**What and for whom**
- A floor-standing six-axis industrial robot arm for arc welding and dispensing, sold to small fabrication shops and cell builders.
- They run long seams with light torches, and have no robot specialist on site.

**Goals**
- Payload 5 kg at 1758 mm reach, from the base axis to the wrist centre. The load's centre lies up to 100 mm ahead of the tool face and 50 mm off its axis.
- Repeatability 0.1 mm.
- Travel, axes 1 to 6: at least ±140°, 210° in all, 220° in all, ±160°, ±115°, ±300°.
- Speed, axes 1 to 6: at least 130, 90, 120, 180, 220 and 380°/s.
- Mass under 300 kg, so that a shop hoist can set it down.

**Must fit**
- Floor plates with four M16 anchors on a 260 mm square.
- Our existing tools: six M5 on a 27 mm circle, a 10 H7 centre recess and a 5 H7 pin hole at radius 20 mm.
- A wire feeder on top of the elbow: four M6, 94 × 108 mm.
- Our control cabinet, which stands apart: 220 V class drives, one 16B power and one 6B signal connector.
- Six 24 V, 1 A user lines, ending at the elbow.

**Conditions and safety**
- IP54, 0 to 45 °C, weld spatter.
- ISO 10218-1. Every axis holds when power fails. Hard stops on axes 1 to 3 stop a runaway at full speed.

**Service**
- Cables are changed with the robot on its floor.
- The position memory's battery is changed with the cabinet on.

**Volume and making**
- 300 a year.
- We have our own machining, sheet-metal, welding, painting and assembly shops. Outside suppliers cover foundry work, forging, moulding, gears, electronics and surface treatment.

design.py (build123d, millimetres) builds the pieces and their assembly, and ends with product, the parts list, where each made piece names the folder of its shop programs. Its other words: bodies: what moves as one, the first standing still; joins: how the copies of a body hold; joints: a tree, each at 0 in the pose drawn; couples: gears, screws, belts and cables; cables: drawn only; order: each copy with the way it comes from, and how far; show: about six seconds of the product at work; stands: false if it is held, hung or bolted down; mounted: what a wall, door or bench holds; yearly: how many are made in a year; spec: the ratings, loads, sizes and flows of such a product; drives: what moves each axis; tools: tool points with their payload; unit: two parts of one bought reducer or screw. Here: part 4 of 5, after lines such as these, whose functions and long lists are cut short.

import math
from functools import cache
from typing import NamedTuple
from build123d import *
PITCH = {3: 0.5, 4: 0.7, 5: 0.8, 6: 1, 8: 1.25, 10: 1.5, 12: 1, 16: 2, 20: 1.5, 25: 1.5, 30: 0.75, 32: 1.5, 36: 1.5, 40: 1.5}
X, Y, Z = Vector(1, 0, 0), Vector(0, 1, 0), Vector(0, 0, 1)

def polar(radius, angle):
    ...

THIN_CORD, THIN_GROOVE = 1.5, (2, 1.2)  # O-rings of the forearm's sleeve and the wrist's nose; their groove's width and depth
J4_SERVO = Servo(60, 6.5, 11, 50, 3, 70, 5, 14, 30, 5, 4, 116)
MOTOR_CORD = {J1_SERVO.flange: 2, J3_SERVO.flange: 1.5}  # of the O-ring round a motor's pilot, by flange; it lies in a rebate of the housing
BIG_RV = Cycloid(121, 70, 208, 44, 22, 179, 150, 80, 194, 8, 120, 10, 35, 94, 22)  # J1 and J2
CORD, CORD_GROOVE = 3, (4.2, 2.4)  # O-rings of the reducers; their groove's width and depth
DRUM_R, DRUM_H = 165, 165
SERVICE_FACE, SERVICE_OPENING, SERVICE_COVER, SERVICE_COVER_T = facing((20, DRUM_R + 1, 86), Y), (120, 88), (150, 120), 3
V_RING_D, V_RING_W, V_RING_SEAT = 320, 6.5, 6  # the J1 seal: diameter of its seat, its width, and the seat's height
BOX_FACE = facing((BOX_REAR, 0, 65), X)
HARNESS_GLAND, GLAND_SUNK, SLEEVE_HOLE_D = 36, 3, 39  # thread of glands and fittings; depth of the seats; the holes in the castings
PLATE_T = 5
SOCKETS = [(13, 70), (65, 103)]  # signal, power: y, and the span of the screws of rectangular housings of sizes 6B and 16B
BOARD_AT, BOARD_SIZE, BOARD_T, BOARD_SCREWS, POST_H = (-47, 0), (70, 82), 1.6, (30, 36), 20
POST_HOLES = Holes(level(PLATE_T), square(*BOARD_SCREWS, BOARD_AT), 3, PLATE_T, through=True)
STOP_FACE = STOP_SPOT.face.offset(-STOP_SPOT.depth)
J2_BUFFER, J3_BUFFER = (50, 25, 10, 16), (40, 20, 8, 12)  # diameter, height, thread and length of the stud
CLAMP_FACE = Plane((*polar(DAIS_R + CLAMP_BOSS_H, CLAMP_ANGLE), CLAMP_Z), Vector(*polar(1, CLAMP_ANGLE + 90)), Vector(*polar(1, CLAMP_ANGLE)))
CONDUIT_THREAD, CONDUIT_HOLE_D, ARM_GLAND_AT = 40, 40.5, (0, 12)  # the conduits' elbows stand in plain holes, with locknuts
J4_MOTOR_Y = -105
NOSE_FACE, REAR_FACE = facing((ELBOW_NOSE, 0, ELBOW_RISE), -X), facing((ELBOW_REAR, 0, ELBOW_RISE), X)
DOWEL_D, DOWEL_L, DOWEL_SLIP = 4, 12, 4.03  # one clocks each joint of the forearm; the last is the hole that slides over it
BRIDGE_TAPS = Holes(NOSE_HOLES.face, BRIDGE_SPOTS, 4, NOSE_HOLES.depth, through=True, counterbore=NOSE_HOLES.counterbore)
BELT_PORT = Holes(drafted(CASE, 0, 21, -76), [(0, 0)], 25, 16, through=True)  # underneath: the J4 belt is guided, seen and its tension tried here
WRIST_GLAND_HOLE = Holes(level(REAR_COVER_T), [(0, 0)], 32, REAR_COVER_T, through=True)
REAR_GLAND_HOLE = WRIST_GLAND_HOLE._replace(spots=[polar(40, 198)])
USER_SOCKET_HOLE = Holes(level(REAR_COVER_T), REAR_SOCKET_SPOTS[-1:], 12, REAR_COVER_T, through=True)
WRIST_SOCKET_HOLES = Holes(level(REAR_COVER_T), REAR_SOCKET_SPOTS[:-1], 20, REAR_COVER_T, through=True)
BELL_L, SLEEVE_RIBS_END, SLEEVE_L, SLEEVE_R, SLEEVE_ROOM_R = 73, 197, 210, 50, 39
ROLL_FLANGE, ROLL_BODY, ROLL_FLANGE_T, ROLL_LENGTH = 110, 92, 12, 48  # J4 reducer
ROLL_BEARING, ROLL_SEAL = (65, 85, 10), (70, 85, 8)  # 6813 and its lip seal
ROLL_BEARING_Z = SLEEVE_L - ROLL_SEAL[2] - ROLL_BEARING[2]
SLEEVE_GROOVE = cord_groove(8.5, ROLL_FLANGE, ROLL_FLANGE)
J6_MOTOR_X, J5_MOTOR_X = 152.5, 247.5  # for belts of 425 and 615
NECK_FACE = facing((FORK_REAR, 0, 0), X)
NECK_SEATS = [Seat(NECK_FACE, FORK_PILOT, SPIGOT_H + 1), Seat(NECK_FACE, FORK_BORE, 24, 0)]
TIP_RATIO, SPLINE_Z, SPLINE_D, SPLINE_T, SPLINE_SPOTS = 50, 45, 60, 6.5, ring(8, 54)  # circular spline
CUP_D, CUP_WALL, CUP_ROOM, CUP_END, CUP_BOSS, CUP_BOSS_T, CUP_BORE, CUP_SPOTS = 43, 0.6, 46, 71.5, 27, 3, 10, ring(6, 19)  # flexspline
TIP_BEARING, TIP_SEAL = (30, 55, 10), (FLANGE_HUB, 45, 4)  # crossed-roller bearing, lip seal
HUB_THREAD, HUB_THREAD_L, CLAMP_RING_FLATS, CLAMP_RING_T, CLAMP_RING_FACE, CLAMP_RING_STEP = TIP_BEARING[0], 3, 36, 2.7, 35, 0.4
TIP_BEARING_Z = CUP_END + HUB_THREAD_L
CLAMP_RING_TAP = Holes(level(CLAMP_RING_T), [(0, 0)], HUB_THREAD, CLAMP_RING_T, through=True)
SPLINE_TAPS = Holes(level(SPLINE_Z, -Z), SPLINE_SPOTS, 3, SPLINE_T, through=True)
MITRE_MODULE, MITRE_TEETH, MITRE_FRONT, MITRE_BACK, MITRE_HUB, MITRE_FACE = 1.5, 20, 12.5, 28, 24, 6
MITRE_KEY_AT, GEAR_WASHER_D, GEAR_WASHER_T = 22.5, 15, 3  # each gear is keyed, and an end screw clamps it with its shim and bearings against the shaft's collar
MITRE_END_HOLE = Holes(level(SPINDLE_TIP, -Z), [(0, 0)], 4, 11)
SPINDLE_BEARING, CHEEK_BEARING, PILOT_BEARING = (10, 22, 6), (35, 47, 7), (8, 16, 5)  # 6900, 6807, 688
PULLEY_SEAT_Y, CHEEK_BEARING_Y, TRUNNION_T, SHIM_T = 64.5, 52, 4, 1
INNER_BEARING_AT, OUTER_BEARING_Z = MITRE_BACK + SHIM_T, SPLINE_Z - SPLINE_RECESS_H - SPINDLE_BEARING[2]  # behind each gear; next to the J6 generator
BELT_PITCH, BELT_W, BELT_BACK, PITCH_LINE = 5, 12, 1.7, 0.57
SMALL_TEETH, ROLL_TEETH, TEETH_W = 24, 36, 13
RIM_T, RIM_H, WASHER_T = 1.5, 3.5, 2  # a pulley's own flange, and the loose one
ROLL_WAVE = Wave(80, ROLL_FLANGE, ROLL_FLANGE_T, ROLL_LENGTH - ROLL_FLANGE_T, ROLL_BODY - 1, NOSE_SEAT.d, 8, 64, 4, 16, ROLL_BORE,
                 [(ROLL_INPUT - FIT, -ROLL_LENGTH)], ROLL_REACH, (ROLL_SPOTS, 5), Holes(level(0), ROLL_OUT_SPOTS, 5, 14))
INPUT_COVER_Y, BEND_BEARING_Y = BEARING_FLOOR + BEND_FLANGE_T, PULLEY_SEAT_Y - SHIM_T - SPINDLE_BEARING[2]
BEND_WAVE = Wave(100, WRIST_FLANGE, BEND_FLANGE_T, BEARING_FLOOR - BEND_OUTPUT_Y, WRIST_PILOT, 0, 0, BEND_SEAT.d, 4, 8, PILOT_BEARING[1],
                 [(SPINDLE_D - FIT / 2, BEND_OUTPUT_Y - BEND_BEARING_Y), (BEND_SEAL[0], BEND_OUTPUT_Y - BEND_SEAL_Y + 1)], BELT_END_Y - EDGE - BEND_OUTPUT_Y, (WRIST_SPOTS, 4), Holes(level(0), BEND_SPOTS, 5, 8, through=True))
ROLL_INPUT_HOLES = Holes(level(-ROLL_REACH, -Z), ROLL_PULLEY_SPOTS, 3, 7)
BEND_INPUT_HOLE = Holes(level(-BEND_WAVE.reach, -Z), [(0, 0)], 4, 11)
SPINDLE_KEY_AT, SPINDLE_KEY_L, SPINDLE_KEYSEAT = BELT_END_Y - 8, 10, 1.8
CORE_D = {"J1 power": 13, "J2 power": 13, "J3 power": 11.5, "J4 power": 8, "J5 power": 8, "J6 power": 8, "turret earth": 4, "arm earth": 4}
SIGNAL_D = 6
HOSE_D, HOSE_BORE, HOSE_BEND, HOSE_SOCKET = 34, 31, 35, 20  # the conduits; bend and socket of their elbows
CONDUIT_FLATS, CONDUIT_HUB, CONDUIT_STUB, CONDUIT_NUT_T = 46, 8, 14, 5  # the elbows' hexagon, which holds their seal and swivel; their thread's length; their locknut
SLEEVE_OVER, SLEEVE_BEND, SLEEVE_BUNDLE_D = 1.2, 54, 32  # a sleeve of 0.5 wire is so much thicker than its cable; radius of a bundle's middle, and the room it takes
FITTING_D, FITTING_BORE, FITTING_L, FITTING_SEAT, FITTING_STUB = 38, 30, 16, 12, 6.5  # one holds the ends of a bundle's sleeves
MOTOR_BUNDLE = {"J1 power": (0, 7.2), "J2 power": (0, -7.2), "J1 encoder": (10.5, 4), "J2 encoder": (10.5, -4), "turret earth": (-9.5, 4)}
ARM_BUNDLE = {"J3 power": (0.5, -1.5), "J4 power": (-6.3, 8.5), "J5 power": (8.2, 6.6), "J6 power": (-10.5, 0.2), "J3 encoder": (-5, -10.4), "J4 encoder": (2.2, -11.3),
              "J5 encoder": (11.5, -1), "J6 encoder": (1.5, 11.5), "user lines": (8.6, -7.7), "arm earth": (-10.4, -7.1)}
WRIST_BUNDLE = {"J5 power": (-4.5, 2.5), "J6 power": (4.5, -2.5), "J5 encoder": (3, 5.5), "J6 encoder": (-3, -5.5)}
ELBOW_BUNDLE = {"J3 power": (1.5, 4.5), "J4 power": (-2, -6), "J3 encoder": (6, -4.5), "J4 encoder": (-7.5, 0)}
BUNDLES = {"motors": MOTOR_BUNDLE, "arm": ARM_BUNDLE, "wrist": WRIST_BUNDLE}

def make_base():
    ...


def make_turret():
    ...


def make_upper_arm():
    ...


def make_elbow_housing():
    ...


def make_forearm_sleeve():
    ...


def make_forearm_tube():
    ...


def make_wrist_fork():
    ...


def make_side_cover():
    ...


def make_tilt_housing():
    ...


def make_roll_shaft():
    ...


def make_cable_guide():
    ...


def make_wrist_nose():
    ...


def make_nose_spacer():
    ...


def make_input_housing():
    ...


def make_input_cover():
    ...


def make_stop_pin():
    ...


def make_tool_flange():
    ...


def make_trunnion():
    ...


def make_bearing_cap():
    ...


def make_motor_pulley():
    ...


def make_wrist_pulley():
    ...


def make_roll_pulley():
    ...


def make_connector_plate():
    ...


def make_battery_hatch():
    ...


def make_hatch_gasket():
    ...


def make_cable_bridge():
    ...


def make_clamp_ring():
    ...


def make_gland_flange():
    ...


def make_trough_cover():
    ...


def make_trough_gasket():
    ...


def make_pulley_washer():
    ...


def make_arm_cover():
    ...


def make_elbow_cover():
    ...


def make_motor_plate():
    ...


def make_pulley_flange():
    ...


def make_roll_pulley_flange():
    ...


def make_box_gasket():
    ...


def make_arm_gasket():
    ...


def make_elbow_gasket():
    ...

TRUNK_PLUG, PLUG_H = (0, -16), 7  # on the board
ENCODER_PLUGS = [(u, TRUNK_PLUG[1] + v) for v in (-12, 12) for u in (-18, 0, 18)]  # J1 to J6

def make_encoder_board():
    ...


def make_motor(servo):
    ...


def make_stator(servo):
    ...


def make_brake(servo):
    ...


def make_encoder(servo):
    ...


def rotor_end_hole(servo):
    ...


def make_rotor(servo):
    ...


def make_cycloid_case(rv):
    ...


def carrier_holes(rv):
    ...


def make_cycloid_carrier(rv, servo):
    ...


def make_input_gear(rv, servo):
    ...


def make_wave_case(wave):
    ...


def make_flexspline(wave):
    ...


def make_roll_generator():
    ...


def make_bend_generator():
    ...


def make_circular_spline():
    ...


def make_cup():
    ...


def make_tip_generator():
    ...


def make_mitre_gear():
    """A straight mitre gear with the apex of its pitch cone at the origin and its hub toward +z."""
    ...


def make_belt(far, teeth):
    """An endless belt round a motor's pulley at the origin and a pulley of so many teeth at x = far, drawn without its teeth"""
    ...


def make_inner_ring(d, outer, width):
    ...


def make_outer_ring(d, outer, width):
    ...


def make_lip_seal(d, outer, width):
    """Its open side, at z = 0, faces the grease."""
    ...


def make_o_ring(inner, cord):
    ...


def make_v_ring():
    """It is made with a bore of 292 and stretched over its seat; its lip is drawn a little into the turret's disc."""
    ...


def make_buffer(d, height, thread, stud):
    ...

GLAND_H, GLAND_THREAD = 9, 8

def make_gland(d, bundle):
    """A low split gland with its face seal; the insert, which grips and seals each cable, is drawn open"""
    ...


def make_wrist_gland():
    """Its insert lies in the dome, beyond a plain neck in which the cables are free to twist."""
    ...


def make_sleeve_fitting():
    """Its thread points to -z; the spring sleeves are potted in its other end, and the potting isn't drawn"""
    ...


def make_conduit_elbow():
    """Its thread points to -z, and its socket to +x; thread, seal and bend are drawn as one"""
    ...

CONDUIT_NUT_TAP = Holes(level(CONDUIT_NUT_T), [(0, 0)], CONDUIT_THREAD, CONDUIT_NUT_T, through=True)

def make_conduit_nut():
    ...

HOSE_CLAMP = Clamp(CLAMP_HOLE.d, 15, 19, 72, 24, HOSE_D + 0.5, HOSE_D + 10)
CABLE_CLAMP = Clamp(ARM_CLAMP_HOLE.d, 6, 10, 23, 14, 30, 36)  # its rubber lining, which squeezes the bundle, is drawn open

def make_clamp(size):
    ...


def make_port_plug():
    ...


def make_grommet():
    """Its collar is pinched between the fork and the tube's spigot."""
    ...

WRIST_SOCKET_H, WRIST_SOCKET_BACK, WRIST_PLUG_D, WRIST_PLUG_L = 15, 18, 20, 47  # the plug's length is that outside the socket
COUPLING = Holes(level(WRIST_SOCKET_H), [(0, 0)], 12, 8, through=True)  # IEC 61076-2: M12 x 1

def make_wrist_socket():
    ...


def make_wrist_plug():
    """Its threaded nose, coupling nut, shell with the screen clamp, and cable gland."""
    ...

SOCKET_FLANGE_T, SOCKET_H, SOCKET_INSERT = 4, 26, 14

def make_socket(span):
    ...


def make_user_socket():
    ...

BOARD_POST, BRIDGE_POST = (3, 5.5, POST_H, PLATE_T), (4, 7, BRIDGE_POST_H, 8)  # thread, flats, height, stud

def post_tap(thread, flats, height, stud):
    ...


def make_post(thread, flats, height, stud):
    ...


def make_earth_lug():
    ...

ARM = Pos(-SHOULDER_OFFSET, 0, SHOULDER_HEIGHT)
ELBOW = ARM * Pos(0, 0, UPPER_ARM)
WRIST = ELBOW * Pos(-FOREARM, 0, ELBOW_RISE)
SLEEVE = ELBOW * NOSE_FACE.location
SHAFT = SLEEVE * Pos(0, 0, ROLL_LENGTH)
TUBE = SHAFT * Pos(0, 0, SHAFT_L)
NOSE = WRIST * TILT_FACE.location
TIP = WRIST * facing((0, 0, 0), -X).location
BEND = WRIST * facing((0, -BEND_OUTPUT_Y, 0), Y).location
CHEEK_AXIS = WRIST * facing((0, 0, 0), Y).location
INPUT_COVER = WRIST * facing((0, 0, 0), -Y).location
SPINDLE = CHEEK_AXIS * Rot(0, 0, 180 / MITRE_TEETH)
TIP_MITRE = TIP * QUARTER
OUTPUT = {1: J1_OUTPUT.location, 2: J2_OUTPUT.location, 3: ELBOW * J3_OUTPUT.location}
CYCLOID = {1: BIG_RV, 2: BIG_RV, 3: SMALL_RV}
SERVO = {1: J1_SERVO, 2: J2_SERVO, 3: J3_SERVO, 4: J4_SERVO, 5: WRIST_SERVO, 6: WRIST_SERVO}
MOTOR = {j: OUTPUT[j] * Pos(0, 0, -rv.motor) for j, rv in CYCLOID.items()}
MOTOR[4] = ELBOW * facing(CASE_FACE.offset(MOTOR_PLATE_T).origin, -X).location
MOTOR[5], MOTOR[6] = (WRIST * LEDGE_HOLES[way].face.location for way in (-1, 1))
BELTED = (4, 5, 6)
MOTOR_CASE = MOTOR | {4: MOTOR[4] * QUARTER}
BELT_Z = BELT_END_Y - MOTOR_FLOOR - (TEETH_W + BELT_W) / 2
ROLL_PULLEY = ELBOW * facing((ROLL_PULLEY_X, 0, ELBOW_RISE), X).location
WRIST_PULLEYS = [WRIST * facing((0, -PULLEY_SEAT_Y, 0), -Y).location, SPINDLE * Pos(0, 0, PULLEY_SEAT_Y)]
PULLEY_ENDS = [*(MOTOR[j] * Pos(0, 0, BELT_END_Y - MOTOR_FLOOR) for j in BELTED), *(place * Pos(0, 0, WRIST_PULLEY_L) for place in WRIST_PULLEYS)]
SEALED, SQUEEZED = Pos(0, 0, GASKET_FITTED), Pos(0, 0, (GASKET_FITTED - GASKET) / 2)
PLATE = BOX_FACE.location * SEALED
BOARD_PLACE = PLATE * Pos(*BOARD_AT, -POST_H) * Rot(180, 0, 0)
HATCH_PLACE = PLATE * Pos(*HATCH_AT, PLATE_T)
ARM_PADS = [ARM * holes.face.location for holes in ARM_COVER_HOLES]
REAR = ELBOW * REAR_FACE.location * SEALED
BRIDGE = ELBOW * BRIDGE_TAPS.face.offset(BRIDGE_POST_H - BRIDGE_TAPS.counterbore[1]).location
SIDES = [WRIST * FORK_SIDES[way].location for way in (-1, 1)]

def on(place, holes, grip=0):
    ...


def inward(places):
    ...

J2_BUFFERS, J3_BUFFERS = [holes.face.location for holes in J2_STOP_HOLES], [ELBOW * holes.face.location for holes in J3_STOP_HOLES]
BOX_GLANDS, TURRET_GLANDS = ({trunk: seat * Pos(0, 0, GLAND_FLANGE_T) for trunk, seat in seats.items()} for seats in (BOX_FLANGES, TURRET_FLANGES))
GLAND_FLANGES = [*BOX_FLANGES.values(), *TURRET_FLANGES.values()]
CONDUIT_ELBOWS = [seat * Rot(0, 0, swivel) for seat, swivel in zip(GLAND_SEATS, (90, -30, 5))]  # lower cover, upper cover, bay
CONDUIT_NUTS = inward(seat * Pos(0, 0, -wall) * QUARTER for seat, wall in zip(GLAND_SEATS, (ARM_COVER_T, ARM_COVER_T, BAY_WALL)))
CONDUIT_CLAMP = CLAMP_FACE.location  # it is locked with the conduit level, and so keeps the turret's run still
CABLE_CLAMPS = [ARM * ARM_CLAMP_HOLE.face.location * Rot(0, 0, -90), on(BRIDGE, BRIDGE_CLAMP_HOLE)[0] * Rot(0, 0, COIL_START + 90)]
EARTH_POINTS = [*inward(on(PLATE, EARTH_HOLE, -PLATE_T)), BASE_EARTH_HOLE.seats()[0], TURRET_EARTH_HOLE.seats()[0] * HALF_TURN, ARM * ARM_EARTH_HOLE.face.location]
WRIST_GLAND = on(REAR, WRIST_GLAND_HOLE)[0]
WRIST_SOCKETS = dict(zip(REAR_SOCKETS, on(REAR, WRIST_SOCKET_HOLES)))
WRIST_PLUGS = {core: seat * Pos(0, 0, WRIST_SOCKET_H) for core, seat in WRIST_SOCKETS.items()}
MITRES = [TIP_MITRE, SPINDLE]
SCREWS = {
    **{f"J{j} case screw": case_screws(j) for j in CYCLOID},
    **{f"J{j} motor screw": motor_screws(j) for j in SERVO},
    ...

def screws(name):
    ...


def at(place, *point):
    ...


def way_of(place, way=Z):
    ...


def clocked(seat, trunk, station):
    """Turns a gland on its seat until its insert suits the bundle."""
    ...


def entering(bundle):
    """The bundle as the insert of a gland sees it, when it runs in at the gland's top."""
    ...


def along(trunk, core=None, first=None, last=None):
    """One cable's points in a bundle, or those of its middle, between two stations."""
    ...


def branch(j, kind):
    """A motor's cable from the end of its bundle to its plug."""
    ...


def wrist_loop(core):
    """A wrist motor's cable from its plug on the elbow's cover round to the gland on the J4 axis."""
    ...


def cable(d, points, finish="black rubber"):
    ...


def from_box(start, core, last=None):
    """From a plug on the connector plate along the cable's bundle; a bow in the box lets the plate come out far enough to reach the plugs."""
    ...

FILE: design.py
def harness():
    def pin(socket, u, v):
        return at(PLATE, SOCKETS[socket][0] + u, v, PLATE_T - SOCKET_INSERT)

    cables = []
    for j in SERVO:
        starts = {"power": pin(1, 0, 16 * j - 38) if j in CYCLOID else pin(1, 10 * (j - 5), 27), "encoder": at(BOARD_PLACE, *ENCODER_PLUGS[j - 1], BOARD_T + PLUG_H)}
        for kind, start in starts.items():
            core, end = f"J{j} {kind}", branch(j, kind)
            if core in WRIST_BUNDLE:
                socket = ("elbow", at(WRIST_SOCKETS[core], 0, 0, -WRIST_SOCKET_BACK), X)
                runs = [[*from_box(start, core, core), socket], wrist_loop(core) + along("wrist", core) + end]
            else:
                runs = [from_box(start, core, "motors" if core in ELBOW_BUNDLE else None) + end]
            cables += [cable(CORE_D.get(core, SIGNAL_D), run) for run in runs]
    user = on(REAR, USER_SOCKET_HOLE)[0].position
    cables.append(cable(SIGNAL_D, [*from_box(pin(0, 0, -14), "user lines", "user lines"), ("elbow", user - X * 10, X)]))
    link, header = pin(0, 0, 12), at(BOARD_PLACE, *TRUNK_PLUG, BOARD_T + PLUG_H)
    cables.append(cable(7, [("base", link, -X), ("base", (link + header) / 2 - X * 38, header - link), ("base", header, X)], "grey rubber"))
    plate, base, turret, arm = (at(place, 0, 20, 3) for place in EARTH_POINTS)
    earth = [pin(1, u, -36) for u in (-12, -4, 4, 12)]
    wires = [
        [("base", plate, -Z), ("base", plate + Vector(-16, -2, -16), -X), ("base", earth[0] + Vector(-22, -8, -2), Y), ("base", earth[0], X)],
        [("base", earth[1], -X), ("base", base + Vector(45, 22, 10), Vector(-0.5, -0.5, 0.7)), ("base", base + Vector(16, 0, 18), -X), ("base", base, -Z)],
        [*from_box(earth[2], "turret earth"), ("turret", turret + Vector(18, -24, 50), Y - X), ("turret", turret + Vector(3, -14, 12), -Z), ("turret", turret, Y)],
        [*from_box(earth[3], "arm earth", "lower"), ("upper arm", arm + Vector(0, 18, -18), -Y), ("upper arm", arm, Z)],
    ]
    cables += [cable(CORE_D["arm earth"], wire, "green rubber") for wire in wires]
    sleeves = [cable(CORE_D.get(core, SIGNAL_D) + SLEEVE_OVER, along(trunk, core, "sleeve", "riser"), "steel") for trunk in BOX_GLANDS for core in BUNDLES[trunk]]
    conduits = [cable(HOSE_D, along("arm", None, *ends), "light grey plastic") for ends in (("turret", "lower socket"), ("upper socket", "bay socket"))]
    return cables + sleeves + conduits


# ---------------------------------------------------------------- the parts list
def copies(*names):
    """The copies of pieces; a name that ends in a number is one copy."""
    return [copy for name in names for copy in ([name] if name[-1].isdigit() else [f"{name}-{k + 1}" for k in range(len(SCREWS[name][3]) if name in SCREWS else 1)])]


def some(name, first, last):
    return [f"{name}-{k}" for k in range(first, last + 1)]


def motor_parts(j):
    return [f"J{j} {part}" for part in ("motor", "stator", "brake", "encoder")]


def wave_parts(j):
    return [f"J{j} {part}" for part in (WAVES[j][3], "flexspline", "wave generator")]


def both_rings(bearing, k=1):
    return [f"{bearing} bearing {part} ring-{k}" for part in ("inner", "outer")]


def mitre_parts(k):
    return [f"{part}-{k}" for part in ("Bevel shim", "Mitre gear", "Gear washer", "Mitre screw with thread lock")]


def wrist_ends(part):
    """The four sockets or plugs at which the wrist's cables part."""
    return [*some(f"Wrist {part}", 1, 2), *some(f"Wrist encoder {part}", 1, 2)]


def pulley_end(k):
    """What keeps the k-th pulley on its shaft."""
    return [f"Pulley flange-{k - 1}" if k > 1 else "Pulley washer-1", f"Pulley screw with thread lock-{k}"]


WHITE, BLACK = "#f1f1ec paint", "#232323 paint"
MADE = {
    "Base": ("cast iron", BLACK), "Turret": ("ductile iron", WHITE), "Upper arm": ("ductile iron", WHITE), "Elbow housing": ("ductile iron", WHITE),
    "Forearm sleeve": ("aluminium A356", WHITE), "Forearm tube": ("aluminium A356", WHITE), "Wrist fork": ("aluminium A356", WHITE),
    "Side cover": ("aluminium A356", WHITE), "Tilt housing": ("aluminium A356", WHITE), "Wrist nose": ("aluminium 6061-T6", WHITE),
    "Tool flange": ("alloy steel 42CrMo4", "blackened steel"), "Roll shaft": ("steel C45", WHITE), "Cable guide": ("acetal (POM)", "white plastic"),
    "Trunnion": ("alloy steel 42CrMo4", "blackened steel"), "Bearing cap": ("aluminium 6061-T6", "aluminium"), "Bevel spindle": ("alloy steel 42CrMo4", "blackened steel"),
    "Bevel shim": ("brass C360", "brass"), "Motor pulley": ("aluminium 7075-T6", "aluminium"), "Wrist pulley": ("aluminium 7075-T6", "aluminium"),
    "Roll pulley": ("aluminium 7075-T6", "aluminium"), "Pulley flange": ("mild steel S235", "zinc steel"), "Roll pulley flange": ("mild steel S235", "zinc steel"),
    "Motor plate": ("mild steel S235", "zinc steel"), "Connector plate": ("mild steel S235", BLACK), "Arm cover": ("aluminium 5052-H32", WHITE),
    "Elbow cover": ("aluminium 5052-H32", WHITE), "Tilt lid": ("aluminium 5052-H32", WHITE), "Encoder board": ("FR4", "green"),
    **{name: ("rubber NBR", "#d8d8d2 rubber") for name in ("Box gasket", "Arm gasket", "Elbow gasket", "Side gasket", "Lid gasket", "Hatch gasket")},
    "Stop pin": ("structural steel S355", "zinc steel"), "Battery hatch": ("mild steel S235", BLACK), "Cable bridge": ("aluminium 5052-H32", "aluminium"),
    "Pulley washer": ("mild steel S235", "zinc steel"), "Clamp ring": ("steel C45", "steel"), "Nose spacer": ("aluminium 6061-T6", "aluminium"),
    "Input housing": ("aluminium 6061-T6", "aluminium"), "Input cover": ("aluminium 6061-T6", "aluminium"),
    "Gland flange": ("aluminium 5052-H32", "aluminium"), "Trough cover": ("mild steel S235", BLACK), "Trough gasket": ("rubber NBR", "#d8d8d2 rubber"),
    "Gear washer": ("steel C45", "steel"), "Bearing spacer": ("steel C45", "steel"),
}
# kW, rated N m, rated rpm, top rpm, brake N m, grams
MOTOR_DATA = {1: (1.5, 7.16, 2000, 3000, 12, 9200), 2: (2, 9.55, 2000, 3000, 12, 11000), 3: (1, 3.18, 3000, 5000, 3.2, 3900),
              4: (0.4, 1.27, 3000, 5000, 1.5, 1600), 5: (0.2, 0.64, 3000, 5000, 1.5, 1200), 6: (0.2, 0.64, 3000, 5000, 1.5, 1200)}
# kind, ratio; grams of the fixed part, the flexspline and the generator; the fixed part's name; the tapped holes of the three
WAVES = {4: ("hollow strain wave reducer size 25, with crossed-roller output bearing and input bearings", ROLL_WAVE.ratio, (750, 450, 300), "reducer case", [[], [ROLL_WAVE.out_holes], [ROLL_INPUT_HOLES]]),
         5: ("flat strain wave reducer size 17, with crossed-roller output bearing, its generator on a shaft to order", BEND_WAVE.ratio, (225, 135, 90), "reducer case", [[], [BEND_WAVE.out_holes], [BEND_INPUT_HOLE]]),
         6: ("strain wave reducer size 17 as a component set, its circular spline tapped and its generator on a shaft to order", TIP_RATIO, (65, 30, 75), "circular spline", [[SPLINE_TAPS], [], [MITRE_END_HOLE]])}


def bought(name, finish, material, grams, *holes):
    return {"bought": name, "finish": finish, "material": material, "grams": round(grams, 1), **({"threads": [t for h in holes for t in h.threads()]} if holes else {})}


def male(d, start, end):
    return {"threads": [{"male": True, "d": d, "pitch": PITCH[d], "from": [0, 0, start], "to": [0, 0, end]}]}

def pieces():
    table = {name: {"folder": name.lower().replace(" ", "_"), "material": material, "finish": finish} for name, (material, finish) in MADE.items()}
    table |= {name: {"bought": f"{standard} M{d}x{length}"} for name, (standard, d, length, _) in SCREWS.items()}
    table["Side cover screw"]["finish"] = table["Lid screw"]["finish"] = table["Tube screw"]["finish"] = table["Nose screw"]["finish"] = WHITE
    table["Tool flange"] |= male(HUB_THREAD, CUP_END, TIP_BEARING_Z)
    table["Clamp ring"]["threads"] = CLAMP_RING_TAP.threads()
    for name, kind in (("Wrist", "M-coded, 5 poles and earth, 8 A 630 V"), ("Wrist encoder", "A-coded, 8 poles, 2 A 30 V")):
        table[f"{name} socket"] = bought(f"M12 panel socket with thread M20 x 1.5, screened, {kind}", "steel", "brass", 30) | {"threads": COUPLING.threads() + male(WRIST_SOCKET_HOLES.d, 0, -GLAND_THREAD)["threads"]}
        table[f"{name} plug"] = bought(f"M12 plug for one cable of 6 to 10, screened, with crimp contacts, {kind}", "steel", "brass", 45) | male(COUPLING.d, 0, 1 - COUPLING.depth)
    for j, (kw, torque, rpm, top, brake, grams) in MOTOR_DATA.items():
        name = f"J{j} AC servo motor {SERVO[j].flange} flange, 220 V, {kw * 1000:g} W, {torque} N m, {rpm} rpm ({top} top), shaft seal, 24 V brake {brake} N m, 23-bit multi-turn absolute encoder that also reports the motor's temperature"
        table[f"J{j} motor"] = bought(name, BLACK, "aluminium", 0.27 * grams)
        table[f"J{j} stator"] = bought(name, "copper", "steel", 0.38 * grams)
        table[f"J{j} rotor"] = bought(name, "steel", "steel", 0.21 * grams, rotor_end_hole(SERVO[j]))
        table[f"J{j} brake"] = bought(name, "blackened steel", "steel", 0.12 * grams)
        table[f"J{j} encoder"] = bought(name, "green plastic", "PC", 0.02 * grams)
    for j, rv in CYCLOID.items():
        size, grams = ("RV-100N, 1000 N m", 13000) if rv is BIG_RV else ("RV-42N, 412 N m", 6300)
        name = f"J{j} cycloidal reducer {size}, {rv.ratio}:1, with angular-contact main bearings, output seal and input gear"
        table[f"J{j} reducer case"] = bought(name, "steel", "steel", 0.38 * grams)
        table[f"J{j} reducer carrier"] = bought(name, "steel", "steel", 0.6 * grams, carrier_holes(rv))
        table[f"J{j} input gear"] = bought(name, "blackened steel", "steel", 0.02 * grams)
        table[f"J{j} case O-ring"] = {"bought": f"ORING {rv.pilot - 5}x{CORD}"}
        table[f"J{j} output O-ring"] = {"bought": f"ORING {rv.recess + 9}x{CORD}"}
        table[f"J{j} motor O-ring"] = {"bought": f"ORING {SERVO[j].pilot}x{MOTOR_CORD[SERVO[j].flange]}"}
    for j, (kind, ratio, masses, _, holes) in WAVES.items():
        for part, grams, tapped in zip(wave_parts(j), masses, holes):
            table[part] = bought(f"J{j} {kind}, {ratio}:1", "steel", "steel", grams, *tapped)
    for j, length in ((4, 360), (5, 2 * J5_MOTOR_X + SMALL_TEETH * BELT_PITCH), (6, 2 * J6_MOTOR_X + SMALL_TEETH * BELT_PITCH)):
        table[f"J{j} belt"] = bought(f"toothed belt HTD {length:g}-5M-{BELT_W}, 5 mm pitch", "black rubber", "rubber", length / 22)
    for place, name, grams in (("Roll", "ball bearing 6813-2RS, 65 x 85 x 10", 130), ("Cheek", "ball bearing 6807-2RS, 35 x 47 x 7", 30),
                               ("Flange", "crossed-roller bearing 3010, 30 x 55 x 10", 120)):
        table |= {f"{place} bearing {part} ring": bought(name, "steel", "steel", share * grams) for part, share in (("inner", 0.3), ("outer", 0.7))}
    return table | {
        "Spindle bearing inner ring": {"bought": "BEARING 6900"}, "Spindle bearing outer ring": {"bought": "BEARING 6900"},  # with rubber seals
        "Pilot bearing inner ring": {"bought": "BEARING 688"}, "Pilot bearing outer ring": {"bought": "BEARING 688"},
        "Roll seal": bought("rotary shaft lip seal 70 x 85 x 8 NBR", "black rubber", "rubber NBR", 22),
        "Flange seal": bought("rotary shaft lip seal 35 x 45 x 4 NBR", "black rubber", "rubber NBR", 4),
        "Spindle seal": bought("rotary shaft lip seal G 13 x 19 x 3 NBR", "black rubber", "rubber NBR", 0.9),
        "J5 input seal": bought("rotary shaft lip seal G 14 x 22 x 3 NBR", "black rubber", "rubber NBR", 1.3),
        "Sleeve O-ring": {"bought": f"ORING {ROLL_FLANGE}x{THIN_CORD}"}, "Nose O-ring": {"bought": f"ORING {SPLINE_D}x{THIN_CORD}"},
        "J1 seal": bought("V-ring VL-325 NBR", "black rubber", "rubber NBR", 40),
        "Mitre gear": bought("hardened straight mitre gear, module 1.5, 20 teeth, bore 10 with keyway 3", "blackened steel", "steel", 52),
        "Spindle key": bought("parallel key DIN 6885 A 3 x 3 x 10", "steel", "steel", 0.6), "Forearm dowel": {"bought": f"ISO2338 {DOWEL_D}x{DOWEL_L}"},
        **{f"J{j} buffer": bought(f"stop buffer {d} x {height}, polyurethane 90 Shore A on a steel plate with stud M{thread} x {stud}", "#e6dfc8 plastic", "steel", grams) | male(thread, 0, -stud)
           for j, (d, height, thread, stud), grams in ((2, J2_BUFFER, 110), (3, J3_BUFFER, 60))},
        **{name: bought(f"cable gland M36 x 1.5, nickel-plated brass, with hose seats, screen clamp and split strain relief for {len(bundle)} cables", "steel", "brass", 75) | male(HARNESS_GLAND, 0, -GLAND_THREAD)
           for name, bundle in (("Base gland", ARM_BUNDLE), ("Turret gland", ARM_BUNDLE), ("Base motor gland", MOTOR_BUNDLE), ("Turret motor gland", MOTOR_BUNDLE))},
        "Sleeve fitting": bought("fitting M36 x 1.5, nickel-plated brass, with a socket of 34 that is potted round a bundle's steel spring sleeves", "steel", "brass", 50) | male(HARNESS_GLAND, 0, -FITTING_STUB),
        **{name: bought(f"conduit gland M40 x 1.5, sealed and {kind} 90 degree elbow for conduit NW 29, PA6 on a brass thread", "light grey plastic", "brass", 130) | male(CONDUIT_THREAD, 0, -CONDUIT_STUB)
           for name, kind in (("Lower arm gland", "rigid"), ("Arm gland", "swivelling"))},
        "Gland nut": bought("locknut M40 x 1.5, nickel-plated brass", "steel", "brass", 24, CONDUIT_NUT_TAP),
        "Conduit clamp": bought("hinged clamp for conduit NW 29, set and locked on a steel stand-off with stud M10 x 15", "light grey plastic", "steel", 240) | male(HOSE_CLAMP.thread, 0, -HOSE_CLAMP.stud),
        "Cable clamp": bought("rubber-lined hinged cable clamp for 25 to 30, as strain relief, with stud M6 x 6", "zinc steel", "steel", 25) | male(CABLE_CLAMP.thread, 0, -CABLE_CLAMP.stud),
        "Elbow gland": bought("split cable gland M32 x 1.5 with strain relief", "light grey plastic", "PA6", 16) | male(REAR_GLAND_HOLE.d, 0, -GLAND_THREAD),
        "Wrist gland": bought("split cable gland M32 x 1.5 with strain relief in its dome", "light grey plastic", "PA6", 24) | male(WRIST_GLAND_HOLE.d, 0, -GLAND_THREAD),
        "Belt port plug": bought("blanking plug M25 x 1.5 with O-ring", "light grey plastic", "PA6", 6) | male(BELT_PORT.d, 0, -GLAND_THREAD),
        "Fork grommet": bought("split cable grommet 36 x 9 with collar and strain relief, four holes", "black rubber", "rubber NBR", 10),
        "Power socket": bought("heavy-duty connector, screened bulkhead housing 16B with gasket, keyed modules: 9 x 40 A 400 V, 24 x 10 A 250 V, and earth", BLACK, "aluminium", 300),
        "Signal socket": bought("heavy-duty connector, screened bulkhead housing 6B with gasket, keyed insert, 24 x 10 A 250 V", BLACK, "aluminium", 140),
        "User socket": bought("M12 panel socket, 8 poles, A-coded, 30 V 2 A", "steel", "brass", 18) | male(12, 0, -10),
        "Earth lug": bought("toothed ring terminal M5 for 2.5 mm2 earth wire", "steel", "copper", 2),
        **{name: bought(f"hexagon spacer M{size[0]} x {size[2]}, male and female", "brass", "brass", grams) | {"threads": post_tap(*size).threads() + male(size[0], 0, -size[3])["threads"]}
           for name, size, grams in (("Board post", BOARD_POST, 4), ("Bridge post", BRIDGE_POST, 13))},
    }


def bodies():
    table = {
        "base": ["Base", "J1 reducer carrier"],
        "turret": ["Turret", *motor_parts(1), *motor_parts(2), "J1 reducer case", "J2 reducer case", "J1 case screw", "J2 case screw", "J1 motor screw", "J2 motor screw",
                   "J1 case O-ring", "J2 case O-ring", "J1 motor O-ring", "J2 motor O-ring", *some("Grease plug", 2, 4), "Stop pin", "J1 stop screw", *some("J2 buffer", 1, 2),
                   "Turret gland", "Turret motor gland", *some("Gland flange", 3, 4), *some("Sleeve fitting", 3, 4), *some("Gland flange screw", 5, 8), "Conduit clamp", "Earth lug-3", "Earth screw-3"],
        "upper arm": ["Upper arm", "J2 reducer carrier", "J3 reducer carrier", "J2 output screw", "J3 output screw", "J2 output O-ring", "J3 output O-ring", *some("Grease plug", 5, 6),
                      *some("Arm cover", 1, 2), *some("Arm gasket", 1, 2), "Lower arm gland", "Arm gland-1", *some("Gland nut", 1, 2), "Cable clamp-1", "Arm cover screw", "Earth lug-4", "Earth screw-4"],
        "elbow": ["Elbow housing", *motor_parts(3), *motor_parts(4), "J3 reducer case", "J4 reducer case", "J3 case screw", "J3 motor screw", "J4 motor screw", "J3 case O-ring", "J3 motor O-ring",
                  "Grease plug-7", *some("J3 buffer", 1, 2), "Arm gland-2", "Gland nut-3", "Elbow cover", "Elbow gasket", "Elbow gland", "User socket", "Elbow cover screw", "Belt port plug",
                  *some("Bridge post", 1, 2), "Cable bridge", "Bridge screw", "Cable clamp-2", "Wrist gland", *wrist_ends("socket"), *wrist_ends("plug"),
                  "Forearm sleeve", "Sleeve O-ring", "Sleeve screw", "Forearm dowel-1", "Roll bearing outer ring", "Roll seal", "Motor plate-1", "J4 plate screw", "J4 belt"],
        "forearm": ["Wrist fork", "Forearm tube", "Roll shaft", "J4 flexspline", "Cable guide", "Roll bearing inner ring", "Roll shaft screw", "Tube screw", "Fork screw", *some("Forearm dowel", 2, 3),
                    *motor_parts(5), *motor_parts(6), "J5 motor screw", "J6 motor screw", *some("Motor plate", 2, 3), "Wrist plate screw", "J5 belt", "J6 belt", "J5 reducer case", "J5 case screw",
                    "Input cover", "J5 input seal", "Spindle bearing outer ring-5", "Bearing cap", "Bearing cap screw", "Cheek bearing outer ring",
                    *some("Side cover", 1, 2), *some("Side gasket", 1, 2), "Side cover screw", "Fork grommet"],
        "hand": ["Tilt housing", "Wrist nose", "J5 flexspline", "J5 output screw", "Pilot bearing outer ring", "Input housing", "J6 circular spline", "Spline screw", "Nose spacer", "Nose screw",
                 "Flange bearing outer ring", "Flange seal", "Nose O-ring", "Trunnion", "Spindle seal", "Trunnion screw", "Cheek bearing inner ring", *some("Spindle bearing outer ring", 1, 4),
                 "Tilt lid", "Lid gasket", "Lid screw", "Wrist grease plug"],
        "flange": ["Tool flange", "J6 flexspline", "Clamp ring", "Flange screw", "Flange bearing inner ring"],
        **{f"J{j} rotor": [f"J{j} rotor", f"J{j} input gear", f"Input gear screw-{j}"] for j in CYCLOID},
        **{f"J{j} rotor": [f"J{j} rotor", f"Motor pulley-{j - 3}", *pulley_end(j - 3)] for j in BELTED},
        "J4 input": ["J4 wave generator", "Roll pulley", "Roll pulley flange", "Roll pulley screw"],
        "J5 input": ["J5 wave generator", "Pilot bearing inner ring", "Spindle bearing inner ring-5", "Bevel shim-3", "Spindle key-2", "Wrist pulley-1", *pulley_end(4)],
        "J6 input": ["J6 wave generator", *some("Spindle bearing inner ring", 3, 4), "Bearing spacer", "Spindle key-3", *mitre_parts(1)],
        "J6 spindle": ["Bevel spindle", "Spindle key-1", "Spindle key-4", *mitre_parts(2), *some("Spindle bearing inner ring", 1, 2), "Wrist pulley-2", *pulley_end(5)],
    }
    return {body: copies(*names) for body, names in table.items()}


def hinge(name, parent, child, place, axis, *span):
    return {"name": name, "type": "hinge", "on": parent, "moves": child, "at": list(place.position), "axis": list(axis), **({"range": list(span)} if span else {})}


def put(names, way=None, travel=None):
    return {"put": [copy for name in names for copy in ([name] if name[0] == "@" else copies(name))], **({"from": [round(c, 4) for c in way], "travel": travel} if way else {})}


def drive_in(name, first=1, last=None, clear_by=5):
    """Screws go in along their own axes."""
    _, _, length, places = SCREWS[name]
    return put(some(name, first, last or len(places)), way_of(places[first - 1]), length + clear_by)


def group(name, *steps):
    return {"group": name, "steps": list(steps)}


def cycloid_joint(j, clear_by):
    """A reducer goes into its housing from one side, and its motor from the other."""
    out = way_of(OUTPUT[j])
    return [
        group(f"J{j} reducer", put([f"J{j} reducer case", f"J{j} reducer carrier", f"J{j} input gear"]), put([f"J{j} case O-ring"], -out, 20), put([f"J{j} output O-ring"], out, 10)),
        put([f"@J{j} reducer"], out, 110), drive_in(f"J{j} case screw"),
        group(f"J{j} motor", put([*motor_parts(j), f"J{j} rotor"]), put([f"J{j} motor O-ring"], out, 70)),
        put([f"@J{j} motor"], -out, clear_by), drive_in(f"J{j} motor screw", clear_by=SERVO[j].length), drive_in("Input gear screw", j, j, 15),
    ]


def flange_on(k):
    return [put(pulley_end(k)[:1], way_of(PULLEY_ENDS[k - 1]), 10), drive_in("Pulley screw with thread lock", k, k)]


def belted_motor(j):
    out = way_of(MOTOR[j])
    return group(f"J{j} motor", put([*motor_parts(j), f"J{j} rotor"]), put([f"Motor plate-{j - 3}"], out, 35), drive_in(f"J{j} motor screw"), put([f"Motor pulley-{j - 3}"], out, 35), *flange_on(j - 3))


def belt_on(j):
    """An endless belt is soft, and is threaded into its place: J4's before its motor goes in, the wrist's before the driven pulley gets its loose flange."""
    return {"put": [f"J{j} belt-1"], "in_place": "threaded"}


def screw_in(name, places, travel):
    return [put([f"{name}-{k + 1}"], way_of(place), travel) for k, place in enumerate(places)]


def sleeve_end(k, gland, travel):
    """A flange gets its bundle's fitting and its gland in the open, and is then screwed to the casting."""
    out = way_of(GLAND_FLANGES[k - 1])
    return [group(f"sleeve end {k}", put([f"Gland flange-{k}"]), put([f"Sleeve fitting-{k}"], -out, 15), put([gland], out, 15)),
            put([f"@sleeve end {k}"], out, travel), drive_in("Gland flange screw", 2 * k - 1, 2 * k, travel)]


def arm_cover_on(k, gland):
    return [put([f"Arm gasket-{k}"], Y, 10), group(f"arm cover {k}", put([f"Arm cover-{k}"]), put([gland], Y, 20), put([f"Gland nut-{k}"], -Y, 15)), put([f"@arm cover {k}"], Y, 20)]


def through_notch(names, travel):
    """From above through the fork's notch, and then along the J6 axis; the hand may be tilted for the key."""
    return {"put": copies(*names), "path": [[travel, 0, 0], [0, 0, 110]]}


def order():
    return [
        put(["Base"]), put(["Earth lug-2"], X, 110), drive_in("Earth screw", 2, 2, 110), drive_in("Grease plug", 1, 1, 170), put(["J1 seal"], Z, 25),
        group("turret", put(["Turret"]), put(["Earth lug-3"], Z, 90), drive_in("Earth screw", 3, 3, 90), *cycloid_joint(1, 400), drive_in("Grease plug", 2, 3)),
        # with the base on a stand, the turret is lowered on and screwed from below
        put(["@turret"], Z, 80), drive_in("J1 output screw"), put(["Stop pin"], Z, 45), drive_in("J1 stop screw"),
        # Each bundle, with its sleeves and fittings, is pushed in from the box along the trough's floor. J1 is turned to the end of its range that brings this bundle's bend to the opening in the drum;
        # there a hand turns the bundle back over itself, and a cord draws its end up through the turret. It is changed in the same way, with the robot on its floor
        *sleeve_end(1, "Base motor gland", 125), *sleeve_end(2, "Base gland", 125), *sleeve_end(3, "Turret motor gland", 25), *sleeve_end(4, "Turret gland", 25),
        put(["Trough gasket"], Y, 10), put(["Trough cover"], Y, 10), drive_in("Trough cover screw"),
        *cycloid_joint(2, 240), drive_in("Grease plug", 4, 4), *screw_in("J2 buffer", J2_BUFFERS, 20), put(["Conduit clamp"], CLAMP_FACE.z_dir, 20),
        put(["Upper arm"], Y, 160), drive_in("J2 output screw"), drive_in("Grease plug", 5, 5), put(["Earth lug-4"], Y, 90), drive_in("Earth screw", 4, 4, 90), put(["Cable clamp-1"], Y, 100),
        group("elbow", put(["Elbow housing"]), {"put": ["Gland nut-3"], "path": [[0, -150, 0], [120, 0, 0]]}, put(["Arm gland-2"], Y, 20),
              *cycloid_joint(3, 170), drive_in("Grease plug", 7, 7), *screw_in("J3 buffer", J3_BUFFERS, 20), put(["Forearm dowel-1"], -X, 15),
              group("J4 reducer", put(wave_parts(4)), put(["Roll pulley"], X, 20)),
              put(["@J4 reducer"], -X, 50),
              group("sleeve", put(["Forearm sleeve"]), put(both_rings("Roll"), -X, 25), put(["Roll seal"], -X, 15), put(["Sleeve O-ring"], X, 20)),
              put(["@sleeve"], -X, 60), drive_in("Sleeve screw", clear_by=120),
              group("roll shaft", put(["Roll shaft"]), put(["Cable guide"], -X, 280), put(["Forearm dowel-2"], -X, 15)), put(["@roll shaft"], -X, 270), drive_in("Roll shaft screw"),
              belt_on(4), belted_motor(4), put(["@J4 motor"], X, 120), drive_in("J4 plate screw"), *screw_in("Belt port plug", on(ELBOW, BELT_PORT), 15),
              put(["Roll pulley flange"], X, 110), drive_in("Roll pulley screw"), put(some("Bridge post", 1, 2), X, 130),
              group("bridge", put(["Cable bridge"]), put(["Cable clamp-2"], X, 15)), put(["@bridge"], X, 100), drive_in("Bridge screw", clear_by=90)),
        put(["@elbow"], -Y, 160), drive_in("J3 output screw"), drive_in("Grease plug", 6, 6),
        # the wrist's four cables go in with their grommet; their contacts are pushed into the wrist plugs once they have passed the guide and the elbow's cover
        group("wrist", put(["Wrist fork"]), put(["Fork grommet"], X, 20), put(["Forearm dowel-3"], X, 15), put(["Forearm tube"], X, 20), drive_in("Fork screw"),
              group("hand", put(["Tilt housing"]),
                    group("J6 input", put(["Input housing"]), put(both_rings("Spindle", 3), X, 15), put(["Bearing spacer"], -X, 15), put(both_rings("Spindle", 4), -X, 15),
                          put(["J6 wave generator"], -X, 35), put(["Bevel shim-1"], X, 20), put(["Spindle key-3"], way_of(TIP_MITRE, X), 40)),
                    put(["@J6 input"], -X, 35), put(["J6 circular spline"], -X, 15), drive_in("Spline screw", clear_by=80),
                    group("nose", put(["Wrist nose"]), put(["Flange seal"], -X, 15), put(both_rings("Flange"), X, 50), put(["Tool flange"], -X, 30), put(["Clamp ring"], X, 40), put(["Nose spacer"], X, 40),
                          put(["J6 flexspline"], X, 40), drive_in("Flange screw", clear_by=30), put(["Nose O-ring"], X, 10)),
                    put(["@nose"], -X, 20), drive_in("Nose screw", clear_by=50), drive_in("Wrist grease plug", 1, 1), drive_in("Wrist grease plug", 2, 2)),
              put(["@hand"], -X, 110),
              group("J5 reducer", put(wave_parts(5)), put(both_rings("Pilot"), Y, 15)), put(["@J5 reducer"], -Y, 30),
              group("input cover", put(["Input cover"]), put(both_rings("Spindle", 5), Y, 15), put(["J5 input seal"], Y, 10)),
              put(["@input cover"], -Y, 30), drive_in("J5 case screw"), drive_in("J5 output screw", clear_by=100),
              put(["Bevel shim-3"], -Y, 25), put(["Spindle key-2"], X, 10),
              {"put": ["Mitre gear-1"], "path": [[19, 0, 0], [0, 90, 0]]}, through_notch(["Gear washer-1"], 65), through_notch(["Mitre screw with thread lock-1"], 72),
              group("trunnion", put(["Trunnion"]), put(["Spindle seal"], -Y, 20), put(both_rings("Spindle", 1), -Y, 15), put(["Bevel spindle"], Y, 60), put(both_rings("Spindle", 2), Y, 30),
                    put(["Bevel shim-2"], -Y, 25), put(["Spindle key-1", "Spindle key-4"], way_of(SPINDLE, X), 40), put(["Mitre gear-2"], -Y, 25),
                    put(["Gear washer-2"], -Y, 10), drive_in("Mitre screw with thread lock", 2, 2)),
              put(["@trunnion"], Y, 60), drive_in("Trunnion screw"), put(both_rings("Cheek"), Y, 30), put(["Bearing cap"], Y, 30), drive_in("Bearing cap screw"),
              through_notch(["Lid gasket"], 10), through_notch(["Tilt lid"], 10), drive_in("Lid screw"),
              put(["Wrist pulley-1"], -Y, 35), put(["Wrist pulley-2"], Y, 35),
              belted_motor(5), put(["@J5 motor"], -Y, 140), drive_in("Wrist plate screw", 1, 4), belted_motor(6), put(["@J6 motor"], Y, 140), drive_in("Wrist plate screw", 5, 8),
              # each motor is plugged from the other cheek, before the belts go on
              belt_on(5), *flange_on(4), belt_on(6), *flange_on(5)),
        put(["@wrist"], -X, 20),
        *({"put": some("Tube screw", 2 * k + 1, 2 * k + 2), "path": [[-30, 0, 0], list(way_of(TUBE, (*polar(40, 45 + 90 * k), 0)))]} for k in range(4)),
        # the rest of the harness is drawn through and plugged, and the covers close over it
        put(["Side gasket-1"], -Y, 30), put(["Side cover-1"], -Y, 30), drive_in("Side cover screw", 1, 10),
        put(["Side gasket-2"], Y, 30), put(["Side cover-2"], Y, 30), drive_in("Side cover screw", 11, 20),
        group("elbow cover", put(["Elbow cover"]), put(["Elbow gland", "User socket"], X, 15), put(wrist_ends("socket"), X, 25), put(["Wrist gland"], X, 15)),
        put(["Elbow gasket"], X, 10), put(["@elbow cover"], X, 25), drive_in("Elbow cover screw"), put(wrist_ends("plug"), X, 15),
        *arm_cover_on(1, "Lower arm gland"), *arm_cover_on(2, "Arm gland-1"), drive_in("Arm cover screw"),
        group("connector plate", put(["Connector plate"]), put(["Signal socket", "Power socket"], X, 20), drive_in("Socket screw"), put(["Earth lug-1"], -X, 20), drive_in("Earth screw", 1, 1),
              put(some("Board post", 1, 4), -X, 10), put(["Encoder board"], -X, 10), drive_in("Board screw"), put(["Hatch gasket"], X, 10), put(["Battery hatch"], X, 10), drive_in("Hatch screw")),
        put(["Box gasket"], X, 10), put(["@connector plate"], X, 50), drive_in("Connector plate screw"),
    ]


def drive(j, rated, peak, speed, **more):
    return {"joint": f"J{j}", "by": [f"J{j} stator-1", f"J{j} rotor-1"], "rated": rated, "peak": peak, "speed": speed, "brake": True, **more}


def pose(seconds, *angles):
    return {"move": {f"J{k + 1}": angle for k, angle in enumerate(angles)}, "seconds": seconds}


if __name__ == "__main__":
    side_cover, motor_plate, motor_pulley, wrist_pulley, mitre_gear = make_side_cover(), make_motor_plate(), make_motor_pulley(), make_wrist_pulley(), make_mitre_gear()
    width = SPINDLE_BEARING[2]
    spindle_bearings = [*(CHEEK_AXIS * Pos(0, 0, y) for y in (INNER_BEARING_AT, PULLEY_SEAT_Y - width)), *(TIP * Pos(0, 0, z) for z in (INNER_BEARING_AT, OUTER_BEARING_Z)),
                        INPUT_COVER * Pos(0, 0, BEND_BEARING_Y)]
    shims = [*(place * Pos(0, 0, MITRE_BACK) for place in MITRES), INPUT_COVER * Pos(0, 0, PULLEY_SEAT_Y - SHIM_T)]
    keys = [*(place * Pos(0, 0, SPINDLE_KEY_AT) for place in (SPINDLE, INPUT_COVER)), *(place * Pos(0, 0, MITRE_KEY_AT) for place in MITRES)]
    motor_rings = {j: MOTOR[j] * Pos(0, 0, 0.3 * MOTOR_CORD[SERVO[j].flange]) for j in CYCLOID}
    assembly = Compound(children=[
        make_base(),  # Base-1
        make_turret(),  # Turret-1
        ARM * make_upper_arm(),  # Upper arm-1
        ELBOW * make_elbow_housing(),  # Elbow housing-1
        SLEEVE * make_forearm_sleeve(),  # Forearm sleeve-1
        TUBE * make_forearm_tube(),  # Forearm tube-1
        WRIST * make_wrist_fork(),  # Wrist fork-1
        *[place * SEALED * side_cover for place in SIDES],  # Side cover
        WRIST * make_tilt_housing(),  # Tilt housing-1
        NOSE * make_wrist_nose(),  # Wrist nose-1
        TIP * make_tool_flange(),  # Tool flange-1
        OUTPUT[1] * make_cycloid_case(CYCLOID[1]),  # J1 reducer case-1
        OUTPUT[1] * make_cycloid_carrier(CYCLOID[1], SERVO[1]),  # J1 reducer carrier-1
        OUTPUT[1] * make_input_gear(CYCLOID[1], SERVO[1]),  # J1 input gear-1
        OUTPUT[1] * Pos(0, 0, -CYCLOID[1].seat - 7) * make_o_ring(CYCLOID[1].pilot - 5, CORD),  # J1 case O-ring-1
        OUTPUT[1] * Pos(0, 0, CORD / 2 - CORD_GROOVE[1]) * make_o_ring(CYCLOID[1].recess + 9, CORD),  # J1 output O-ring-1
        motor_rings[1] * make_o_ring(SERVO[1].pilot, MOTOR_CORD[SERVO[1].flange]),  # J1 motor O-ring-1
        *screws("J1 case screw"),  # J1 case screw
        *screws("J1 output screw"),  # J1 output screw
        MOTOR[1] * make_motor(SERVO[1]),  # J1 motor-1
        MOTOR[1] * make_stator(SERVO[1]),  # J1 stator-1
        MOTOR[1] * make_rotor(SERVO[1]),  # J1 rotor-1
        MOTOR[1] * make_brake(SERVO[1]),  # J1 brake-1
        MOTOR[1] * make_encoder(SERVO[1]),  # J1 encoder-1
        *screws("J1 motor screw"),  # J1 motor screw
        OUTPUT[2] * make_cycloid_case(CYCLOID[2]),  # J2 reducer case-1
        OUTPUT[2] * make_cycloid_carrier(CYCLOID[2], SERVO[2]),  # J2 reducer carrier-1
        OUTPUT[2] * make_input_gear(CYCLOID[2], SERVO[2]),  # J2 input gear-1
        OUTPUT[2] * Pos(0, 0, -CYCLOID[2].seat - 7) * make_o_ring(CYCLOID[2].pilot - 5, CORD),  # J2 case O-ring-1
        OUTPUT[2] * Pos(0, 0, CORD / 2 - CORD_GROOVE[1]) * make_o_ring(CYCLOID[2].recess + 9, CORD),  # J2 output O-ring-1
        motor_rings[2] * make_o_ring(SERVO[2].pilot, MOTOR_CORD[SERVO[2].flange]),  # J2 motor O-ring-1
        *screws("J2 case screw"),  # J2 case screw
        *screws("J2 output screw"),  # J2 output screw
        MOTOR[2] * make_motor(SERVO[2]),  # J2 motor-1
        MOTOR[2] * make_stator(SERVO[2]),  # J2 stator-1
        MOTOR[2] * make_rotor(SERVO[2]),  # J2 rotor-1
        MOTOR[2] * make_brake(SERVO[2]),  # J2 brake-1
        MOTOR[2] * make_encoder(SERVO[2]),  # J2 encoder-1
        *screws("J2 motor screw"),  # J2 motor screw
        OUTPUT[3] * make_cycloid_case(CYCLOID[3]),  # J3 reducer case-1
        OUTPUT[3] * make_cycloid_carrier(CYCLOID[3], SERVO[3]),  # J3 reducer carrier-1
        OUTPUT[3] * make_input_gear(CYCLOID[3], SERVO[3]),  # J3 input gear-1
        OUTPUT[3] * Pos(0, 0, -CYCLOID[3].seat - 7) * make_o_ring(CYCLOID[3].pilot - 5, CORD),  # J3 case O-ring-1
        OUTPUT[3] * Pos(0, 0, CORD / 2 - CORD_GROOVE[1]) * make_o_ring(CYCLOID[3].recess + 9, CORD),  # J3 output O-ring-1
        motor_rings[3] * make_o_ring(SERVO[3].pilot, MOTOR_CORD[SERVO[3].flange]),  # J3 motor O-ring-1
        *screws("J3 case screw"),  # J3 case screw
        *screws("J3 output screw"),  # J3 output screw
        MOTOR[3] * make_motor(SERVO[3]),  # J3 motor-1
        MOTOR[3] * make_stator(SERVO[3]),  # J3 stator-1
        MOTOR[3] * make_rotor(SERVO[3]),  # J3 rotor-1
        MOTOR[3] * make_brake(SERVO[3]),  # J3 brake-1
        MOTOR[3] * make_encoder(SERVO[3]),  # J3 encoder-1
        *screws("J3 motor screw"),  # J3 motor screw
        *screws("Input gear screw"),  # Input gear screw
        *screws("Grease plug"),  # Grease plug
        Pos(0, 0, DRUM_H - V_RING_SEAT) * make_v_ring(),  # J1 seal-1
        STOP_FACE.location * make_stop_pin(),  # Stop pin-1
        *[place * make_buffer(*J2_BUFFER) for place in J2_BUFFERS],  # J2 buffer
        *[place * make_buffer(*J3_BUFFER) for place in J3_BUFFERS],  # J3 buffer
        *screws("J1 stop screw"),  # J1 stop screw
        BOX_FACE.location * SQUEEZED * make_box_gasket(),  # Box gasket-1
        PLATE * make_connector_plate(),  # Connector plate-1
        PLATE * Pos(SOCKETS[0][0], 0, PLATE_T) * make_socket(SOCKETS[0][1]),  # Signal socket-1
        PLATE * Pos(SOCKETS[1][0], 0, PLATE_T) * make_socket(SOCKETS[1][1]),  # Power socket-1
        *[place * make_post(*BOARD_POST) for place in inward(on(PLATE, POST_HOLES, -PLATE_T))],  # Board post
        BOARD_PLACE * make_encoder_board(),  # Encoder board-1
        HATCH_PLACE * SQUEEZED * make_hatch_gasket(),  # Hatch gasket-1
        HATCH_PLACE * SEALED * make_battery_hatch(),  # Battery hatch-1
        *screws("Hatch screw"),  # Hatch screw
        *[place * make_earth_lug() for place in EARTH_POINTS],  # Earth lug
        *screws("Connector plate screw"),  # Connector plate screw
        *screws("Socket screw"),  # Socket screw
        *screws("Board screw"),  # Board screw
        *screws("Earth screw"),  # Earth screw
        clocked(BOX_GLANDS["arm"], "arm", "box") * make_gland(HARNESS_GLAND, entering(ARM_BUNDLE)),  # Base gland-1
        clocked(BOX_GLANDS["motors"], "motors", "box") * make_gland(HARNESS_GLAND, entering(MOTOR_BUNDLE)),  # Base motor gland-1
        clocked(TURRET_GLANDS["arm"], "arm", "turret") * make_gland(HARNESS_GLAND, ARM_BUNDLE),  # Turret gland-1
        clocked(TURRET_GLANDS["motors"], "motors", "turret") * make_gland(HARNESS_GLAND, MOTOR_BUNDLE),  # Turret motor gland-1
        *[place * make_gland_flange() for place in GLAND_FLANGES],  # Gland flange
        *[place * make_sleeve_fitting() for place in inward(GLAND_FLANGES)],  # Sleeve fitting
        *screws("Gland flange screw"),  # Gland flange screw
        SERVICE_FACE.location * SQUEEZED * make_trough_gasket(),  # Trough gasket-1
        SERVICE_FACE.location * SEALED * make_trough_cover(),  # Trough cover-1
        *screws("Trough cover screw"),  # Trough cover screw
        CONDUIT_CLAMP * make_clamp(HOSE_CLAMP),  # Conduit clamp-1
        CONDUIT_ELBOWS[0] * make_conduit_elbow(),  # Lower arm gland-1
        *[place * make_conduit_elbow() for place in CONDUIT_ELBOWS[1:]],  # Arm gland
        *[place * make_conduit_nut() for place in CONDUIT_NUTS],  # Gland nut
        *[place * make_clamp(CABLE_CLAMP) for place in CABLE_CLAMPS],  # Cable clamp
        *[place * make_post(*BRIDGE_POST) for place in on(ELBOW, BRIDGE_TAPS, -BRIDGE_TAPS.counterbore[1])],  # Bridge post
        BRIDGE * make_cable_bridge(),  # Cable bridge-1
        clocked(WRIST_GLAND, "wrist", "cover") * make_wrist_gland(),  # Wrist gland-1
        *[WRIST_SOCKETS[f"J{j} power"] * make_wrist_socket() for j in (5, 6)],  # Wrist socket
        *[WRIST_SOCKETS[f"J{j} encoder"] * make_wrist_socket() for j in (5, 6)],  # Wrist encoder socket
        *[WRIST_PLUGS[f"J{j} power"] * make_wrist_plug() for j in (5, 6)],  # Wrist plug
        *[WRIST_PLUGS[f"J{j} encoder"] * make_wrist_plug() for j in (5, 6)],  # Wrist encoder plug
        *screws("Bridge screw"),  # Bridge screw
        clocked(WRIST * NECK_FACE.offset(-NECK_SEATS[0].depth).location, "wrist", "fork") * make_grommet(),  # Fork grommet-1
        on(ELBOW, BELT_PORT)[0] * make_port_plug(),  # Belt port plug-1
        *[pad * SQUEEZED * make_arm_gasket() for pad in ARM_PADS],  # Arm gasket
        *[pad * SEALED * make_arm_cover() for pad in ARM_PADS],  # Arm cover
        *screws("Arm cover screw"),  # Arm cover screw
        ELBOW * REAR_FACE.location * SQUEEZED * make_elbow_gasket(),  # Elbow gasket-1
        REAR * make_elbow_cover(),  # Elbow cover-1
        on(REAR, REAR_GLAND_HOLE)[0] * make_gland(REAR_GLAND_HOLE.d, ELBOW_BUNDLE),  # Elbow gland-1
        on(REAR, USER_SOCKET_HOLE)[0] * make_user_socket(),  # User socket-1
        *screws("Elbow cover screw"),  # Elbow cover screw

        MOTOR_CASE[4] * make_motor(SERVO[4]),  # J4 motor-1
        MOTOR[4] * make_stator(SERVO[4]),  # J4 stator-1
        MOTOR[4] * make_rotor(SERVO[4]),  # J4 rotor-1
        MOTOR[4] * make_brake(SERVO[4]),  # J4 brake-1
        MOTOR[4] * make_encoder(SERVO[4]),  # J4 encoder-1
        *screws("J4 motor screw"),  # J4 motor screw
        SHAFT * make_wave_case(ROLL_WAVE),  # J4 reducer case-1
        SHAFT * make_flexspline(ROLL_WAVE),  # J4 flexspline-1
        SHAFT * make_roll_generator(),  # J4 wave generator-1
        ROLL_PULLEY * make_roll_pulley(),  # Roll pulley-1
        ROLL_PULLEY * Pos(0, 0, RIM_T + TEETH_W) * make_roll_pulley_flange(),  # Roll pulley flange-1
        MOTOR[4] * Pos(0, 0, BELT_Z) * make_belt(-J4_MOTOR_Y, ROLL_TEETH),  # J4 belt-1
        SHAFT * make_roll_shaft(),  # Roll shaft-1
        SHAFT * make_cable_guide(),  # Cable guide-1
        SLEEVE * Pos(0, 0, ROLL_BEARING_Z) * make_inner_ring(*ROLL_BEARING),  # Roll bearing inner ring-1
        SLEEVE * Pos(0, 0, ROLL_BEARING_Z) * make_outer_ring(*ROLL_BEARING),  # Roll bearing outer ring-1
        SLEEVE * Pos(0, 0, SLEEVE_L - ROLL_SEAL[2]) * make_lip_seal(*ROLL_SEAL),  # Roll seal-1
        SLEEVE * Pos(0, 0, SLEEVE_GROOVE.start + SLEEVE_GROOVE.width / 2) * make_o_ring(ROLL_FLANGE, THIN_CORD),  # Sleeve O-ring-1
        *screws("Sleeve screw"),  # Sleeve screw
        *screws("Roll shaft screw"),  # Roll shaft screw
        *screws("Roll pulley screw"),  # Roll pulley screw
        *screws("Tube screw"),  # Tube screw
        *screws("Fork screw"),  # Fork screw
        *screws("J4 plate screw"),  # J4 plate screw
        MOTOR[5] * make_motor(SERVO[5]),  # J5 motor-1
        MOTOR[5] * make_stator(SERVO[5]),  # J5 stator-1
        MOTOR[5] * make_rotor(SERVO[5]),  # J5 rotor-1
        MOTOR[5] * make_brake(SERVO[5]),  # J5 brake-1
        MOTOR[5] * make_encoder(SERVO[5]),  # J5 encoder-1
        *screws("J5 motor screw"),  # J5 motor screw
        MOTOR[6] * make_motor(SERVO[6]),  # J6 motor-1
        MOTOR[6] * make_stator(SERVO[6]),  # J6 stator-1
        MOTOR[6] * make_rotor(SERVO[6]),  # J6 rotor-1
        MOTOR[6] * make_brake(SERVO[6]),  # J6 brake-1
        MOTOR[6] * make_encoder(SERVO[6]),  # J6 encoder-1
        *screws("J6 motor screw"),  # J6 motor screw
        BEND * make_wave_case(BEND_WAVE),  # J5 reducer case-1
        BEND * make_flexspline(BEND_WAVE),  # J5 flexspline-1
        BEND * make_bend_generator(),  # J5 wave generator-1
        INPUT_COVER * make_input_cover(),  # Input cover-1
        BEND * Pos(0, 0, -PILOT_BEARING[2]) * make_inner_ring(*PILOT_BEARING),  # Pilot bearing inner ring-1
        BEND * Pos(0, 0, -PILOT_BEARING[2]) * make_outer_ring(*PILOT_BEARING),  # Pilot bearing outer ring-1
        TIP * make_circular_spline(),  # J6 circular spline-1
        TIP * make_cup(),  # J6 flexspline-1
        TIP_MITRE * make_tip_generator(),  # J6 wave generator-1
        TIP * make_input_housing(),  # Input housing-1
        TIP * make_nose_spacer(),  # Nose spacer-1
        TIP * Pos(0, 0, TIP_BEARING_Z - CLAMP_RING_T) * make_clamp_ring(),  # Clamp ring-1
        TIP * Pos(0, 0, TIP_BEARING_Z) * make_inner_ring(*TIP_BEARING),  # Flange bearing inner ring-1
        TIP * Pos(0, 0, TIP_BEARING_Z) * make_outer_ring(*TIP_BEARING),  # Flange bearing outer ring-1
        *[MOTOR[j] * motor_plate for j in BELTED],  # Motor plate
        *[MOTOR[j] * Pos(0, 0, J4_SERVO.pilot_h) * motor_pulley for j in BELTED],  # Motor pulley
        *[place * wrist_pulley for place in WRIST_PULLEYS],  # Wrist pulley
        PULLEY_ENDS[0] * make_pulley_washer(),  # Pulley washer-1
        *[place * make_pulley_flange() for place in PULLEY_ENDS[1:]],  # Pulley flange
        MOTOR[5] * Pos(0, 0, BELT_Z) * make_belt(-J5_MOTOR_X, SMALL_TEETH),  # J5 belt-1
        MOTOR[6] * Pos(0, 0, BELT_Z) * make_belt(-J6_MOTOR_X, SMALL_TEETH),  # J6 belt-1
        CHEEK_AXIS * make_trunnion(),  # Trunnion-1
        CHEEK_AXIS * make_bearing_cap(),  # Bearing cap-1
        CHEEK_AXIS * Pos(0, 0, CHEEK_BEARING_Y) * make_inner_ring(*CHEEK_BEARING),  # Cheek bearing inner ring-1
        CHEEK_AXIS * Pos(0, 0, CHEEK_BEARING_Y) * make_outer_ring(*CHEEK_BEARING),  # Cheek bearing outer ring-1
